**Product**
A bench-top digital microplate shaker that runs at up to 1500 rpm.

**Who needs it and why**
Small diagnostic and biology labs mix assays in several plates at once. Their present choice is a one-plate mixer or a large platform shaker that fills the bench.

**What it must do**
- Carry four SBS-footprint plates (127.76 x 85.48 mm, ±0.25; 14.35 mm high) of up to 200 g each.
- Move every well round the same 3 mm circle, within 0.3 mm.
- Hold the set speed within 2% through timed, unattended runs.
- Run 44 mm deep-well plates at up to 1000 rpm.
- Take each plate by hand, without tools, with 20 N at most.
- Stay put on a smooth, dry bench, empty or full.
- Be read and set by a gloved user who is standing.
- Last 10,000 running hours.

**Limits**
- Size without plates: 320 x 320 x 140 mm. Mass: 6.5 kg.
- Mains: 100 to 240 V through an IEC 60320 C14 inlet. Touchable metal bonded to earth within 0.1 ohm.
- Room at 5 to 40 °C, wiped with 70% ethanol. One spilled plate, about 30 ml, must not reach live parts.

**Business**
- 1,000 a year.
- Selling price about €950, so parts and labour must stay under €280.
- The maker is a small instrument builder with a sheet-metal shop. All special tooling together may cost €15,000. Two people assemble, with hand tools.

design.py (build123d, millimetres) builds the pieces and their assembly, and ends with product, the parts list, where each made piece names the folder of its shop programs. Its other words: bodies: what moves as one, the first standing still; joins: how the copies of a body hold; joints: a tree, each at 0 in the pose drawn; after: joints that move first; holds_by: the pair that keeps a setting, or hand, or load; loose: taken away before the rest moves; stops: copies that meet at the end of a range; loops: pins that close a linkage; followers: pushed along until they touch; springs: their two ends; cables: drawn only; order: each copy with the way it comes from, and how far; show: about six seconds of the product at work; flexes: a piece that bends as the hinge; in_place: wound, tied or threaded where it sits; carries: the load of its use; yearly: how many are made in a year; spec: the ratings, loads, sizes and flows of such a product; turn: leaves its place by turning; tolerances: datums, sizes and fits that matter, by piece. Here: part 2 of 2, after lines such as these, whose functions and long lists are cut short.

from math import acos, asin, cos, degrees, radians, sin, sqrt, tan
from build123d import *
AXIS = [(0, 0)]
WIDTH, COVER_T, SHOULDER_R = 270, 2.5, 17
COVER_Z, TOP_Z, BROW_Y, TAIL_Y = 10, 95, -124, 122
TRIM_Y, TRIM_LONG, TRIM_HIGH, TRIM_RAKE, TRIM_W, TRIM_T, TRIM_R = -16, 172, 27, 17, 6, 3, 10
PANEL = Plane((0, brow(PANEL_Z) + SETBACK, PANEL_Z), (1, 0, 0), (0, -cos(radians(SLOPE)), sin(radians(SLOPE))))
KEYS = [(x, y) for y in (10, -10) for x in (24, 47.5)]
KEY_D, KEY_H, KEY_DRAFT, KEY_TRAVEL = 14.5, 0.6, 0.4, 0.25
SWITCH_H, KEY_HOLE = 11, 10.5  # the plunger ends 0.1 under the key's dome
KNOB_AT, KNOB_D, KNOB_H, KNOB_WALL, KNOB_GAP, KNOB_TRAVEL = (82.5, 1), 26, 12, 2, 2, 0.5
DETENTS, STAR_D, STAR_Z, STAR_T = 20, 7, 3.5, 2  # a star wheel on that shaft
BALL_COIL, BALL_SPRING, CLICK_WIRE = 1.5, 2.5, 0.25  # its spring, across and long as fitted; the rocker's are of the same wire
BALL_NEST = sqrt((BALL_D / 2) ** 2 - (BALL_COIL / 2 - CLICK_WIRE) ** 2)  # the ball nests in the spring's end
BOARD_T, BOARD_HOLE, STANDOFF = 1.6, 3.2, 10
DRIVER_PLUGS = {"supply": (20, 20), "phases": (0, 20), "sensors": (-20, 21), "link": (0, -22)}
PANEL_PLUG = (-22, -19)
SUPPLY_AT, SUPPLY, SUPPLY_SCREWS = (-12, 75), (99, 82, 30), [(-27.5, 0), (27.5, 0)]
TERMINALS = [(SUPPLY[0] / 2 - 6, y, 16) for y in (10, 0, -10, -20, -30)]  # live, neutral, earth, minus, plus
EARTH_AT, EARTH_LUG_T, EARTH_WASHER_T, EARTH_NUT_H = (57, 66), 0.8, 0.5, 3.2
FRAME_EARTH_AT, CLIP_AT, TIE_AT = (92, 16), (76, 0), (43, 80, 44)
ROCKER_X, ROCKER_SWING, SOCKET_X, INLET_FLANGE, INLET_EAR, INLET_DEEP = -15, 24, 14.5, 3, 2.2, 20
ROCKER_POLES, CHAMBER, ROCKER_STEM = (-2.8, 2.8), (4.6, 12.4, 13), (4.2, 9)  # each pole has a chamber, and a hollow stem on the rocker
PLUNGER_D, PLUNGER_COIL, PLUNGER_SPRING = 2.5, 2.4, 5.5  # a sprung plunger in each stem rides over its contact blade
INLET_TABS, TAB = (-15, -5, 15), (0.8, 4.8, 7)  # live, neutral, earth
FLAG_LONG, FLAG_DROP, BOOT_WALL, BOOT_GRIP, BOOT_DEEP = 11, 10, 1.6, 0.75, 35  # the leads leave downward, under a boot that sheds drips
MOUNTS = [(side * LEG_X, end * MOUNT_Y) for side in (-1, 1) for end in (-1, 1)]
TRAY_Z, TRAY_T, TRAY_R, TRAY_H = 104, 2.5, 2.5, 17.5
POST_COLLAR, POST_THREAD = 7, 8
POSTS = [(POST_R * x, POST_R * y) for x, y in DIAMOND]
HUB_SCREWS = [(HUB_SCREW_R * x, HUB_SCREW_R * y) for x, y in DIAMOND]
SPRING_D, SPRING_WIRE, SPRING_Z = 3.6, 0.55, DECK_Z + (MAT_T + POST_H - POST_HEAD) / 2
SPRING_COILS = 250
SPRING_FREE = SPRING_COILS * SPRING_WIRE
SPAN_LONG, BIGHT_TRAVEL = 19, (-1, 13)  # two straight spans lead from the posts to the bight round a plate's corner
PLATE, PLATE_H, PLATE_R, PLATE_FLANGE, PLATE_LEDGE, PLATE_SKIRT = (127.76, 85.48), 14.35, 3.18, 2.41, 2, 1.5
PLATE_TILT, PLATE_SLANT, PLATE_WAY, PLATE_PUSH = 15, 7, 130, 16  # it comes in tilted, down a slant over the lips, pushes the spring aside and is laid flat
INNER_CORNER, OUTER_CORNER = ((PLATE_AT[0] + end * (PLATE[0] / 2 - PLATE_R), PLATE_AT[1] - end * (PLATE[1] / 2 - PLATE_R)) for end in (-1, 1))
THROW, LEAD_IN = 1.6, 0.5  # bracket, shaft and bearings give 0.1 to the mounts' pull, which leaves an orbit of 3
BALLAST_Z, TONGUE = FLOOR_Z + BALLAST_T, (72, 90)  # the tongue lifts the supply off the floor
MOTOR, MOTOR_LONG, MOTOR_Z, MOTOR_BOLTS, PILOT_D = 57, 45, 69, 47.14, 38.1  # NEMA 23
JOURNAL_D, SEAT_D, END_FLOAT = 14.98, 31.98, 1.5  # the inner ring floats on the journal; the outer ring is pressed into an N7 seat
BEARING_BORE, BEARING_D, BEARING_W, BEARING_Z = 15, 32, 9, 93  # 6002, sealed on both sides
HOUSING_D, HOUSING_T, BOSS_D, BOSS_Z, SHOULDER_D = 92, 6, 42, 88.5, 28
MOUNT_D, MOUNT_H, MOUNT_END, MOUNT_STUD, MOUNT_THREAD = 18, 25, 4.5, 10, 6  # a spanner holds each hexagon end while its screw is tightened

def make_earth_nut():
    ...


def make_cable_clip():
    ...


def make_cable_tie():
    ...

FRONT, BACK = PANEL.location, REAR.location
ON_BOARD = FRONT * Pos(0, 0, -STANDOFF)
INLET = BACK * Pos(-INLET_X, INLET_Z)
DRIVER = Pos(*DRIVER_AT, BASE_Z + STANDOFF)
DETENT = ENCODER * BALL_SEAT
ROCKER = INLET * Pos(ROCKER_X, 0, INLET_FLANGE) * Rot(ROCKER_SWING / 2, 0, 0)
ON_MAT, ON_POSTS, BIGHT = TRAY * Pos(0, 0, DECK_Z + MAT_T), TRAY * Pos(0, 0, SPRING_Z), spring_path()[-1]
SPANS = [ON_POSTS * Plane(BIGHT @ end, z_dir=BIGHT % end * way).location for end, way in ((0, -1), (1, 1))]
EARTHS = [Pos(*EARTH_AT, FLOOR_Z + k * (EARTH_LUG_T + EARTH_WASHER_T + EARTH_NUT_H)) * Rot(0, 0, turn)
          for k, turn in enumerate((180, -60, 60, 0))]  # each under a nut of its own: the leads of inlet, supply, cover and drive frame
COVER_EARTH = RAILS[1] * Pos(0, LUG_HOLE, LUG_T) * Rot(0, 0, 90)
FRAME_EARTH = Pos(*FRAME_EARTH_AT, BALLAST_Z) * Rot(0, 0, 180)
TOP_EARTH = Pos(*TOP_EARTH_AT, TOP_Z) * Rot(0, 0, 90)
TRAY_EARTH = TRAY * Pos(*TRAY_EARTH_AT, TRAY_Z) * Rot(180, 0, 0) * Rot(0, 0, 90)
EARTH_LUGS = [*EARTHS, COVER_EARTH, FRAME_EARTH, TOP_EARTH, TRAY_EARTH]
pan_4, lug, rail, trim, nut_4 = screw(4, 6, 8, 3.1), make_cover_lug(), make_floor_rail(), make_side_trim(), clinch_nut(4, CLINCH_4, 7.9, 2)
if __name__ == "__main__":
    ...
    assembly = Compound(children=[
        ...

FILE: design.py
        *[place * Pos(0, 0, EARTH_LUG_T + EARTH_WASHER_T) * make_earth_nut() for place in EARTHS + [COVER_EARTH, TOP_EARTH, TRAY_EARTH]],  # Earth nut
        FRAME_EARTH * Pos(0, 0, EARTH_LUG_T + EARTH_WASHER_T) * pan_4,  # Earth screw-1
        Pos(*CLIP_AT, BALLAST_Z) * make_cable_clip(),  # Cable clip-1
        Pos(TIE_AT) * Plane.YZ.location * make_cable_tie(),  # Cable tie-1
    ])


def made(name, material, finish, **more):
    return {name: {"folder": name.lower().replace(" ", "_"), "material": material, "finish": finish, **more}}


def bought(what, *names, **more):
    return {name: {"bought": what, **more} for name in names}


def thread(d, pitch, places, z0, z1, male=False):
    return [{"male": male, "d": d, "pitch": pitch, "from": [x, y, z0], "to": [x, y, z1]} for x, y in places]


def each(name, last, first=1):
    return [f"{name}-{k}" for k in range(first, last + 1)]


def joined(ones, others, how):
    return [[one, others if isinstance(others, str) else others[k], how] for k, one in enumerate(ones)]


def put(copies, way, travel=40):
    return {"put": copies, "from": list(way), "travel": travel}


def spot(place, *point):
    return list((place * Pos(*point)).position)


def wire(d, colour, start, leaves, end, arrives, *between, on="frame"):
    return {"d": d, "finish": f"{colour} plastic", "through": [*(["frame", point, way] for point, way in ((start, leaves), *between)), [on, end, arrives]]}


def act(name, joint, end, grip, place, by, curve):
    return {"act": name, "joint": joint, "from": 0, "to": end, "grip": grip, "at": place, "hold": "Chassis-1", "by": by, "curve": curve, "source": "worked"}


def plate_act(name, joint, curve, *more):
    by = [*each("Spring span", 2), ["SBS plate-1", "Spring bight-1"], *more]
    return {**act(name, joint, curve[-1][0], "SBS plate-1", PLATE_HEEL, by, curve), "from": curve[0][0], "hold": "Tray-1"}


TABS = [spot(INLET, x, -FLAG_DROP, 2.5 - FLAG_LONG - INLET_DEEP) for x in INLET_TABS]
POLES = [spot(Pos(*SUPPLY_AT, BALLAST_Z), *terminal) for terminal in TERMINALS]
BARRELS = [spot(place, 0, -14, 2) for place in EARTH_LUGS]
tied = lambda dy: (spot(Pos(TIE_AT), 0, dy, 0), LEFT)
clipped = lambda dx: (spot(Pos(*CLIP_AT, BALLAST_Z), dx, 0, 4), AHEAD)
plug = lambda name, dx=0: spot(DRIVER, DRIVER_PLUGS[name][0] + dx, DRIVER_PLUGS[name][1], BOARD_T + 6)
PAINT, BLACK, STEEL = "#dedad6 paint", "#111111 plastic", "stainless steel"
ABOVE, BELOW, OUT, IN, BEHIND, AHEAD = (0, 0, 1), (0, 0, -1), tuple(PANEL.z_dir), tuple(-PANEL.z_dir), (0, 1, 0), (0, -1, 0)
LEFT, KEY_CURVE = (-1, 0, 0), [[0, 0.6], [0.15, 3.4], [0.21, 3.2], [KEY_TRAVEL, 4.4]]
KEY_RESISTS = ["dome of the bought switch", "embossed film"]
KEY_NAMES = ["menu key", "flash key", "pulse key", "start key"]
MOUNT_NAMES = [f"mount {k}" for k in range(1, 5)]
BOBBIN = "rubber bobbin mount 18 x 25, 60 Shore A, hexagon ends, stud M4 x 10 and socket M4"  # 14 N/mm in shear: with 1 kg of plates the tray yaws at 1.4 times top speed
GARTER = f"garter spring, coil {SPRING_D}, wire {SPRING_WIRE}, {SPRING_COILS} turns, {SPRING_FREE:g} round when free, 8.5 N at 197 round, initial tension 2 N"
INLET_UNIT = "mains inlet C14 250 V with 5 x 20 fuse T1A and two-pole rocker switch, 4 N (plungers sprung with 0.55 N/mm, free length 8)"
ENCODER_UNIT = f"rotary encoder 11 mm, {DETENTS} detents, 12 N mm, D-shaft 6 x 15, with push switch, 5 N (detent sprung with 4 N/mm, free length 3.3)"
TOGGLES = [(f"plunger {k}", x, f"Rocker spring-{k}", [f"Rocker plunger-{k}", f"Contact blade-{k}"]) for k, x in enumerate(ROCKER_POLES, 1)]
PLATE_TOE, PLATE_HEEL = (spot(ON_MAT * Pos(*corner) * Rot(0, 0, turn), PLATE_R, 0, 0) for corner, turn in ((INNER_CORNER, 135), (OUTER_CORNER, -45)))
WELDED = ["Top rail-1", *each("Cover lug", 2), *each("Floor rail", 2)]

product = {
    "name": "Digital microplate shaker",
    "yearly": 1000,
    "pieces": {
        **made("Chassis", "steel DC01", PAINT),
        **made("Cover", "aluminium 5052-H32", PAINT),  # bare under the lug of the tray's earth lead
        **made("Cover lug", "aluminium 6063-T6", PAINT),
        **made("Top rail", "aluminium 6063-T6", PAINT),
        **made("Floor rail", "aluminium 6063-T6", PAINT),
        **made("Spill dam", "rubber EPDM", "#dedad6 rubber"),
        **made("Side trim", "ABS", "#6f9fd8 plastic"),
        **made("Warning label", "PET", "#ebe7e6 plastic"),
        **made("Overlay", "PET", "#b7a69d plastic", flexible=True),  # its key domes bend under the finger
        **made("Window", "PC", "clear"),
        **made("Knob", "ABS", "#cfcdcc plastic"),
        **made("Foot", "rubber NBR", "black rubber"),
        **made("Ballast", "mild steel S235", "zinc steel"),
        **made("Pillar", "aluminium 6061-T6", "aluminium"),
        **made("Motor bracket", "steel DC01", "zinc steel"),
        **made("Eccentric", "free-cutting steel 11SMnPb30", "zinc steel"),
        **made("Crank housing", "aluminium 6061-T6", "aluminium", threads=thread(4, 0.7, POSTS + HUB_SCREWS, 0, -HOUSING_T)),
        **made("Tray", "aluminium 5052-H32", "#151314 paint"),  # bare where crank housing, mounts and earth lug bolt on, for the earth bond
        **made("Mat", "rubber EPDM", "black rubber"),
        **made("Post", "stainless steel 303", STEEL, threads=thread(4, 0.7, AXIS, -2, -POST_THREAD, True)),
        **made("Panel board", "FR4", "green"),
        **made("Driver board", "FR4", "green"),
        **bought("brushless DC motor NEMA 23, 24 V 30 W, with Hall sensors", "Motor", finish="black paint", material="steel", grams=440),
        **bought("brushless DC motor NEMA 23, 24 V 30 W, with Hall sensors", "Motor shaft", finish="steel", material="steel"),
        **bought(BOBBIN, "Mount base", finish="zinc steel", material="steel", threads=thread(4, 0.7, AXIS, 0, -MOUNT_STUD, True)),
        **bought(BOBBIN, "Mount rubber", finish="#a9a9ad rubber", material="silicone"),
        **bought(BOBBIN, "Mount cap", finish="zinc steel", material="steel", threads=thread(4, 0.7, AXIS, 0, -MOUNT_THREAD)),
        **bought("BEARING 6002", "Inner ring", "Outer ring"),
        **bought("circlip DIN 472 32 x 1.2", "Circlip", finish="blackened steel", material="spring steel", flexible=True),
        **bought(GARTER, "Plate spring", finish="blackened steel", material="stainless spring steel 301", grams=5),
        **bought(GARTER, "Spring span", "Spring bight", finish="blackened steel", material="stainless spring steel 301"),
        **bought("SBS plate, 96 wells", "SBS plate", finish="clear", material="PS", grams=70, prop=True),
        **bought("knob compression ring for a 9 mm hub", "Knob ring", finish="blackened steel", material="spring steel", flexible=True),
        **bought("enclosed power supply 100-240 V to 24 V 35 W, covered terminals", "Power supply", finish="aluminium", material="aluminium", grams=230, threads=thread(3, 0.5, SUPPLY_SCREWS, 0, 6)),
        **bought(INLET_UNIT, "Inlet", finish="#232325 plastic", material="PA6", grams=28),
        **bought(INLET_UNIT, "Rocker", finish="#232325 plastic", material="PA6", grams=1),
        **bought(INLET_UNIT, "Rocker spring", finish="steel", material="spring steel"),
        **bought(INLET_UNIT, "Rocker plunger", finish="white plastic", material="PA6"),
        **bought(INLET_UNIT, "Contact blade", finish="silver", material="brass"),
        **bought("segment LCD display module with serial driver and LED backlight, 5 V 0.2 W", "Display", finish="#c9ebfa plastic", material="glass", grams=25),
        **bought("tactile switch 6 x 6 x 11, 1.6 N", "Key switch", "Key plunger", finish=BLACK, material="PA6"),
        **bought("red LED lamp on a spacer, 3 mm, 2 V 10 mA", "Lamp", finish="#5a1420 plastic", material="PC"),
        **bought(ENCODER_UNIT, "Encoder", "Encoder shaft", finish="zinc steel", material="zinc"),
        **bought(ENCODER_UNIT, "Encoder dome", finish=STEEL, material="stainless spring steel 301", flexible=True),
        **bought(ENCODER_UNIT, "Detent ball", finish="steel", material="steel"),
        **bought(ENCODER_UNIT, "Detent spring", finish="steel", material="spring steel"),
        **bought("countersunk screw DIN 965 M4 x 8, A2, with locking patch", "Rear screw", finish=STEEL, material="stainless steel 304", threads=thread(4, 0.7, AXIS, -2, -8, True)),
        **bought("countersunk screw DIN 965 M4 x 10, A2, with liquid threadlocker", "Tray screw", finish=STEEL, material="stainless steel 304", threads=thread(4, 0.7, AXIS, -2, -10, True)),
        **bought("solid countersunk washer M4, 10 x 2.5, black anodised", "Seat washer", finish="#151314 paint", material="aluminium"),
        **bought("countersunk screw DIN 965 M3 x 8, A2, with locking patch", "Inlet screw", finish=STEEL, material="stainless steel 304", threads=thread(3, 0.5, AXIS, -1.5, -8, True)),
        **bought("ISO4762 M4x10 with locking patch", "Motor screw"),
        **bought("ISO4762 M3x6 with locking patch", "Panel screw"),
        **bought("ISO7045 M4x6 with locking patch", "Floor screw"),
        **bought("ISO7045 M4x8 with locking patch", "Bracket screw"),
        **bought("ISO7045 M4x6", "Earth screw"),
        **bought("ISO7045 M3x5 with locking patch", "Driver screw"),
        **bought("ISO7045 M3x12 with locking patch", "Supply screw"),
        **bought("ISO7045 M4x12 with locking patch", "Foot screw"),
        **bought("ISO7045 M5x16 with locking patch", "Pillar screw"),
        **bought("ISO4026 M4x8 with locking patch", "Set screw"),
        **bought("ISO7089 M4", "Foot washer", "Motor washer"),
        **bought("steel spacer 6 x 6 for M4", "Foot spacer", finish="zinc steel", material="steel"),
        **bought("self-adhesive cable clip 14 x 14", "Cable clip", finish="white plastic", material="PA6"),
        **bought("cable tie 2.5 x 100", "Cable tie", finish="white plastic", material="PA6"),
        **bought("insulated flag receptacle 4.8 x 0.8", "Receptacle", finish="#c0281e plastic", material="brass", grams=1),
        **bought("insulating rubber boot for a 47 x 27 inlet, flame retardant", "Inlet boot", finish="black rubber", material="rubber CR"),
        **bought("toothed lock washer DIN 6798 A 4.3", "Earth washer", finish="zinc steel", material="spring steel"),
        **bought("ISO4032 M4", "Earth nut"),
        **bought("STUD M4x25", "Earth stud"),
        **bought("STUD M4x10", "Cover stud", "Top stud", "Tray stud"),
        **bought("crimp ring terminal M4", "Earth lug", finish="tin", material="copper"),
        **bought("STANDOFF M3x10", "Panel standoff", "Driver standoff"),
        **bought("CLINCH M4", "Lug nut", "Motor nut"),
        **bought("CLINCH M3", "Inlet nut"),
    },
    "bodies": {
        "frame": ["Chassis-1"],
        "crank": ["Motor shaft-1", "Eccentric-1", "Set screw-1", "Inner ring-1"],
        "tray": ["Tray-1", "Mat-1", "Crank housing-1", "Outer ring-1", "Circlip-1", "Plate spring-1", *each("Spring span", 2), *each("Seat washer", 8), *each("Tray screw", 8), *each("Post", 4), *each("Mount cap", 4), "Tray stud-1", "Earth lug-8", "Earth washer-8", "Earth nut-7"],
        **{name: [copy] for name, copy in zip(MOUNT_NAMES + KEY_NAMES, each("Mount rubber", 4) + each("Key plunger", 4))},
        "knob": ["Knob-1", "Knob ring-1", "Encoder shaft-1"],
        "detent": ["Detent ball-1"],
        "rocker": ["Rocker-1", *each("Rocker spring", 2)],
        **{name: pair[:1] for name, *_, pair in TOGGLES},
        "bight": ["Spring bight-1"],
        "plate": ["SBS plate-1"],
    },
    "joins": [
        *joined(WELDED, "Cover-1", "weld"),  # stitched from inside, in a jig that locates the nuts; the outside is dressed before it is coated
        *joined([*each("Lug nut", 9), "Cover stud-1"], [WELDED[k] for k in (0, 0, 0, 1, 2, 3, 3, 4, 4, 4)], "press"),
        *joined(each("Motor nut", 4), "Motor bracket-1", "press"),
        *joined([*each("Panel standoff", 6), *each("Driver standoff", 4), *each("Inlet nut", 2), "Earth stud-1"], "Chassis-1", "press"),
        *joined([*each("Side trim", 2), "Warning label-1", "Spill dam-1"], "Cover-1", "glue"),  # these, the overlay, the window and the mat have adhesive backs
        *joined(["Chassis-1", "Overlay-1"], "Window-1", "glue"),
        *joined([*each("Receptacle", 3), "Inlet boot-1"], "Inlet-1", "press"),
        *joined(["Display-1", "Encoder-1", *each("Key switch", 4), *each("Lamp", 3)], "Panel board-1", "solder"),
        ["Display-1", "Panel board-1", "glue"],  # adhesive tape, since its pins are all at one end
        ["Cable clip-1", "Ballast-1", "glue"],
        ["Mat-1", "Tray-1", "glue"],
        ["Knob-1", "Encoder shaft-1", "press"],
        ["Knob ring-1", "Knob-1", "clamp"],
        ["Outer ring-1", "Crank housing-1", "press"],
        ["Circlip-1", "Crank housing-1", "snap"],
        *joined(["Top stud-1", "Tray stud-1"], ["Cover-1", "Tray-1"], "press"),
    ],
    "joints": [
        {"name": "motor", "type": "hinge", "on": "frame", "moves": "crank", "at": [0, 0, MOTOR_Z], "axis": ABOVE},
        {"name": "orbit", "type": "hinge", "on": "crank", "moves": "tray", "at": [THROW, 0, BEARING_Z + BEARING_W / 2], "axis": ABOVE},
        *[{"name": name, "type": "hinge", "on": "frame", "moves": name, "at": [x, y, TRAY_Z - MOUNT_H + 3], "axis": ABOVE, "flexes": rubber}
          for name, rubber, (x, y) in zip(MOUNT_NAMES, each("Mount rubber", 4), MOUNTS)],
        *[{"name": name, "type": "slide", "on": "frame", "moves": name, "at": spot(ON_BOARD, x, y, 2), "axis": IN, "range": [0, KEY_TRAVEL]} for name, (x, y) in zip(KEY_NAMES, KEYS)],
        {"name": "knob", "type": "turn-slide", "on": "frame", "moves": "knob", "at": spot(FRONT, *KNOB_AT, 0), "axis": IN, "range": {"slide": [0, KNOB_TRAVEL]}},
        {"name": "rocker", "type": "hinge", "on": "frame", "moves": "rocker", "at": spot(INLET, ROCKER_X, 0, INLET_FLANGE), "axis": [1, 0, 0], "range": [0, ROCKER_SWING], "holds_by": ["Rocker plunger-1", "Contact blade-1"]},
        *[{"name": name, "type": "slide", "on": "rocker", "moves": name, "at": spot(ROCKER, x, 0, -PLUNGER_SPRING), "axis": tuple(ROCKER.z_axis.direction), "range": [0, 1]} for name, x, *_ in TOGGLES],
        {"name": "detent", "type": "slide", "on": "frame", "moves": "detent", "at": spot(DETENT, 0, 0, 0), "axis": tuple(DETENT.z_axis.direction), "range": [0, 0.25]},
        {"name": "plate", "type": "turn-slide", "on": "tray", "moves": "plate", "at": PLATE_TOE, "axis": [1, -1, sqrt(2) * tan(radians(PLATE_SLANT))], "about": [-1, -1, 0],
         "range": {"turn": [0, PLATE_TILT], "slide": [0, PLATE_WAY]}, "after": {"plate.turn": PLATE_TILT}, "loose": True},
        {"name": "bight", "type": "slide", "on": "tray", "moves": "bight", "at": spot(ON_POSTS, BIGHT @ 0.5), "axis": [1, -1, 0], "range": BIGHT_TRAVEL},
    ],
    "stops": [{"joint": "rocker", "at": end, "between": ["Rocker-1", "Inlet-1"]} for end in (0, ROCKER_SWING)],
    "followers": [
        *[{"joint": name, "between": pair, "toward": -1} for name, *_, pair in TOGGLES],
        {"joint": "detent", "between": ["Detent ball-1", "Encoder shaft-1"], "toward": -1},
        {"joint": "bight", "between": ["Spring bight-1", "SBS plate-1"], "toward": 1},
    ],
    "springs": [
        *[{"copy": spring, "from": ["rocker", spot(ROCKER, x, 0, 0)], "to": [name, spot(ROCKER, x, 0, -PLUNGER_SPRING)]} for name, x, spring, _ in TOGGLES],
        {"copy": "Detent spring-1", "from": ["frame", spot(DETENT, 0, 0, BALL_NEST + BALL_SPRING)], "to": ["detent", spot(DETENT, 0, 0, BALL_NEST)]},
        *[{"copy": span, "from": ["tray", spot(place, 0, 0, SPAN_LONG)], "to": ["bight", spot(place, 0, 0, 0)]} for span, place in zip(each("Spring span", 2), SPANS)],
    ],
    "loops": [{"between": [name, "tray"], "at": [x + THROW, y, TRAY_Z - 5], "axis": ABOVE} for name, (x, y) in zip(MOUNT_NAMES, MOUNTS)],
    "cables": [
        wire(2.4, "brown", TABS[0], BELOW, POLES[0], BELOW, ([92, 92, 24], LEFT), ([68, 93, 26], LEFT), tied(1.2)),
        wire(2.4, "blue", TABS[1], BELOW, POLES[1], BELOW, ([82, 87, 27], LEFT), ([66, 85, 29], LEFT), tied(-1.2)),
        wire(2.6, "green", TABS[2], BELOW, BARRELS[0], AHEAD, ([71, 99, 29], BEHIND), ([62, 99, 18], AHEAD)),
        wire(2.6, "green", BARRELS[1], (-1, -1, 0), POLES[2], BELOW, ([42, 60, 32], ABOVE), ([38, 63, 42], LEFT)),
        wire(2.6, "green", BARRELS[2], (1, -1, 0), BARRELS[4], AHEAD, ([84, 46, 36], AHEAD), ([92, -20, 40], AHEAD), ([108, -30, 40], (1, 0, 0)), ([116, 14, 34], BEHIND), ([124, 20, 22], AHEAD)),  # with slack to lift the cover off
        wire(2.6, "green", BARRELS[3], AHEAD, BARRELS[5], AHEAD, ([74, 42, 26], (1, 0, 0))),
        wire(2.6, "green", BARRELS[6], (1, 0, 0), BARRELS[7], LEFT, ([112, 0, 99.5], BEHIND), on="tray"),  # fine-stranded, since it flexes with every turn
        wire(2, "black", POLES[3], ABOVE, plug("supply", 2), BELOW, ([70, 32, 43], (1, -1, -1)), clipped(1.2), ([64, -40, 40], (-1, -1, 1))),
        wire(2, "red", POLES[4], ABOVE, plug("supply", -2), BELOW, ([66, 29, 45], (1, -1, -1)), clipped(-1.2), ([60, -38, 43], (-1, -1, 1))),
        *[wire(1.6, colour, [dx, -MOTOR / 2, 48], AHEAD, plug("phases", 2 * dx), BELOW) for dx, colour in ((-2, "yellow"), (0, "orange"), (2, "white"))],
        wire(3.5, "grey", [-7, -MOTOR / 2 + 1, 48], AHEAD, plug("sensors"), BELOW),  # five cores
        wire(5, "grey", plug("link"), ABOVE, spot(ON_BOARD, *PANEL_PLUG, -BOARD_T - 5), OUT, ([-10, -104, 46], AHEAD)),  # fourteen cores
    ],
    "tolerances": {"Crank housing": {"features": [{"at": [0, 0, BEARING_Z + BEARING_W / 2 - TRAY_Z], "d": SEAT_D, "size": "JS7"}]}},  # 32 N7: the load goes round the outer ring
    "carries": [{"on": ["Mat-1"], "newtons": 10}],

    "spec": {
        "size": [276, 281, 122], "grams": 5700, "volts": 230, "watts": 45, "rpm": 1500, "range_c": [5, 40],
        "wetted": [], "meets": ["water", "ethanol"],
        "mates": [["Mat-1", "SBS nest"]],
        "work": [{"drive": "motor", "by": "motor", "out": "orbit", "travel": 360, "newtons": 30, "rated": 100}],
        "loads": [{"joint": "motor", "newton_metres": 0.1}, {"on": "Crank housing-1", "newtons": 90, "way": [1, 0, 0]}],
        "acts": [
            {"act": "lift", "mate": "shaker", "grip": "Cover-1", "at": [WIDTH / 2, TRIM_Y, COVER_Z], "by": ["weight"], "curve": [[0, 56], [100, 56]], "source": "worked"},
            {"act": "plug the cord in", "mate": "C13 connector", "hold": "Cover-1", "at": spot(INLET, SOCKET_X, 0, INLET_FLANGE), "by": ["contacts of the bought connector"],
             "curve": [[0, 1], [5, 2], [8, 30], [17, 25]], "source": "worked"},
            act("switch on", "rocker", ROCKER_SWING, "Rocker-1", spot(INLET, ROCKER_X, 5.5, INLET_FLANGE + 3.5), [part for *_, spring, pair in TOGGLES for part in (spring, pair)],
                [[0, 3.5], [6, 3.2], [10, 2.8], [12, 1.1], [14, -0.5], [18, -0.9], [ROCKER_SWING, -1.2]]),
            plate_act("plate in nest", "plate.slide", [[PLATE_PUSH, 0], [12, 2.9], [8, 6.3], [4, 9.6], [0, 12.5]]),  # the first plate; the fourth takes 18 N
            plate_act("lay the plate flat", "plate.turn", [[PLATE_TILT, -0.35], [0, -0.35]]),  # the hand keeps it pushed into the spring, off the lips
            act("key press, menu", "menu key", KEY_TRAVEL, "Key plunger-1", spot(ON_BOARD, *KEYS[0], SWITCH_H), KEY_RESISTS, KEY_CURVE),
            act("knob detent", "knob.turn", 360 / DETENTS, "Knob-1", spot(FRONT, *KNOB_AT, KNOB_GAP + KNOB_H / 2), ["Detent spring-1", ["Detent ball-1", "Encoder shaft-1"]],
                [[0, 13], [2, 10], [4.5, 6], [9, 2], [13.5, -3], [18, -8.5]]),
            act("push the knob to enter", "knob.slide", KNOB_TRAVEL, "Knob-1", spot(FRONT, *KNOB_AT, KNOB_GAP + KNOB_H), ["Encoder dome-1"], [[0, 1], [0.3, 5], [0.45, 3], [KNOB_TRAVEL, 6]]),
            *[act(f"key press, {KEY_NAMES[k].split()[0]}", KEY_NAMES[k], KEY_TRAVEL, f"Key plunger-{k + 1}", spot(ON_BOARD, *KEYS[k], SWITCH_H), KEY_RESISTS, KEY_CURVE) for k in (2, 3, 1)],
            plate_act("plate out of nest", "plate.turn", [[0, 4], [1, 2.8], [8, 2.8], [9, 1.3], [12, 1.3], [13, 0.35], [PLATE_TILT, 0.35]],
                      ["SBS plate-1", "Tray-1"], "friction on the lips"),  # a finger tilts it up at the tray's open corner, and the spring pushes it out
        ],
    },
    "order": [
        {"put": ["Chassis-1"]},
        put(each("Panel standoff", 6), OUT),
        put([*each("Driver standoff", 4), "Earth stud-1"], BELOW),
        put(each("Inlet nut", 2), AHEAD),
        {"group": "panel", "steps": [
            {"put": ["Panel board-1"]},
            put(["Display-1", *each("Lamp", 3)], OUT),
            *[put([f"Key switch-{k}", f"Key plunger-{k}"], OUT) for k in range(1, 5)],
            put(["Encoder-1", "Encoder shaft-1", "Encoder dome-1", "Detent ball-1", "Detent spring-1"], OUT)]},
        put(["@panel"], IN, 25),
        put(each("Panel screw", 6), IN, 15),
        {"put": ["Ballast-1"], "path": [[0, 0, 30], [0, 11, 0], [0, 0, 70]]},
        put(each("Foot", 4), BELOW),
        put(each("Foot spacer", 4), BELOW),
        put(each("Foot washer", 4), BELOW),
        put(each("Foot screw", 4), BELOW),
        put(["Inlet-1", "Rocker-1", *each("Rocker spring", 2), *each("Rocker plunger", 2), *each("Contact blade", 2)], BEHIND),
        put(each("Inlet screw", 2), BEHIND),
        put(each("Receptacle", 3), AHEAD, 10),
        put(["Inlet boot-1"], AHEAD),
        put(each("Pillar", 4), ABOVE, 100),
        *[put([f"Mount {part}-{k}" for part in ("base", "rubber", "cap")], ABOVE) for k in range(1, 5)],  # with threadlocker
        put(each("Pillar screw", 4), BELOW),  # against a spanner on the mount's base
        put(["Power supply-1"], ABOVE, 100),
        put(each("Supply screw", 2), BELOW),
        {"group": "drive", "steps": [
            {"put": ["Motor bracket-1"]},
            put(each("Motor nut", 4), ABOVE),
            put(["Motor-1", "Motor shaft-1"], BELOW, 90),
            put(each("Motor washer", 4), BELOW, 60),
            put(each("Motor screw", 4), BELOW, 60),
            put(["Eccentric-1"], ABOVE),
            put(["Set screw-1"], (1, 0, 0))]},
        put(["@drive"], ABOVE, 100),
        put(each("Bracket screw", 4), ABOVE, 100),
        *[put([f"Earth {part}-{k}"], ABOVE, 100) for k in (1, 2, 3, 4) for part in ("lug", "washer", "nut")],
        *[put([copy], ABOVE, 100) for copy in ("Earth lug-6", "Earth washer-6", "Earth screw-1")],
        put(["Driver board-1", "Cable clip-1"], ABOVE, 100),
        put(each("Driver screw", 4), ABOVE, 100),
        {"put": ["Cable tie-1"], "in_place": "tied"},
        {"group": "cover", "steps": [
            {"put": WELDED},  # nuts and stud are pressed in before welding
            put(each("Lug nut", 5), AHEAD),
            put(each("Lug nut", 9, 6), ABOVE),
            put(["Cover stud-1"], BELOW),
            put(["Cover-1"], ABOVE, 100),
            put(["Top stud-1"], BELOW),
            put(["Spill dam-1"], ABOVE),
            *[put([f"Earth {part}-5"], ABOVE, 20) for part in ("lug", "washer", "nut")]]},
        put(["@cover"], ABOVE, 110),
        put(each("Rear screw", 5), BEHIND),
        put(each("Floor screw", 4), BELOW),
        {"group": "tray", "steps": [
            {"put": ["Crank housing-1"]},
            put(["Inner ring-1", "Outer ring-1"], BELOW),
            put(["Circlip-1"], BELOW),
            put(["Tray-1"], ABOVE),
            put(["Tray stud-1"], ABOVE),
            *[put([copy], BELOW) for copy in ("Earth lug-8", "Earth washer-8", "Earth nut-7")],
            put(["Mat-1"], ABOVE),
            put(each("Seat washer", 8), ABOVE),
            put(each("Tray screw", 4), ABOVE),
            put(each("Post", 4), ABOVE),  # with threadlocker
            {"put": ["Plate spring-1", *each("Spring span", 2), "Spring bight-1"], "in_place": "opened"}]},  # the loop is stretched open over the posts' heads
        *[put([copy], ABOVE) for copy in ("Earth lug-7", "Earth washer-7", "Earth nut-6")],  # while the tray stands on edge beside them
        put(["@tray"], ABOVE),
        put(each("Tray screw", 8, 5), ABOVE),  # a spanner under the tray brings each mount's cap to its hole and holds it
        put(["Window-1"], OUT),
        put(["Overlay-1"], OUT),
        {"group": "knob", "steps": [{"put": ["Knob-1"]}, put(["Knob ring-1"], IN)]},
        put(["@knob"], OUT),
        put(["Warning label-1"], ABOVE),
        put(["Side trim-1"], (1, 0, 0)),
        put(["Side trim-2"], (-1, 0, 0)),
        put(["SBS plate-1"], ABOVE),
    ],
    "show": [
        {"move": {"rocker": ROCKER_SWING}, "seconds": 0.4},
        {"light": True, "seconds": 0.4},
        {"move": {"knob.turn": 180}, "seconds": 1},
        {"move": {"start key": KEY_TRAVEL}, "seconds": 0.2},
        {"move": {"start key": 0}, "seconds": 0.2},
        {"move": {"motor": 4320}, "seconds": 4, "steady": True},
    ],
}
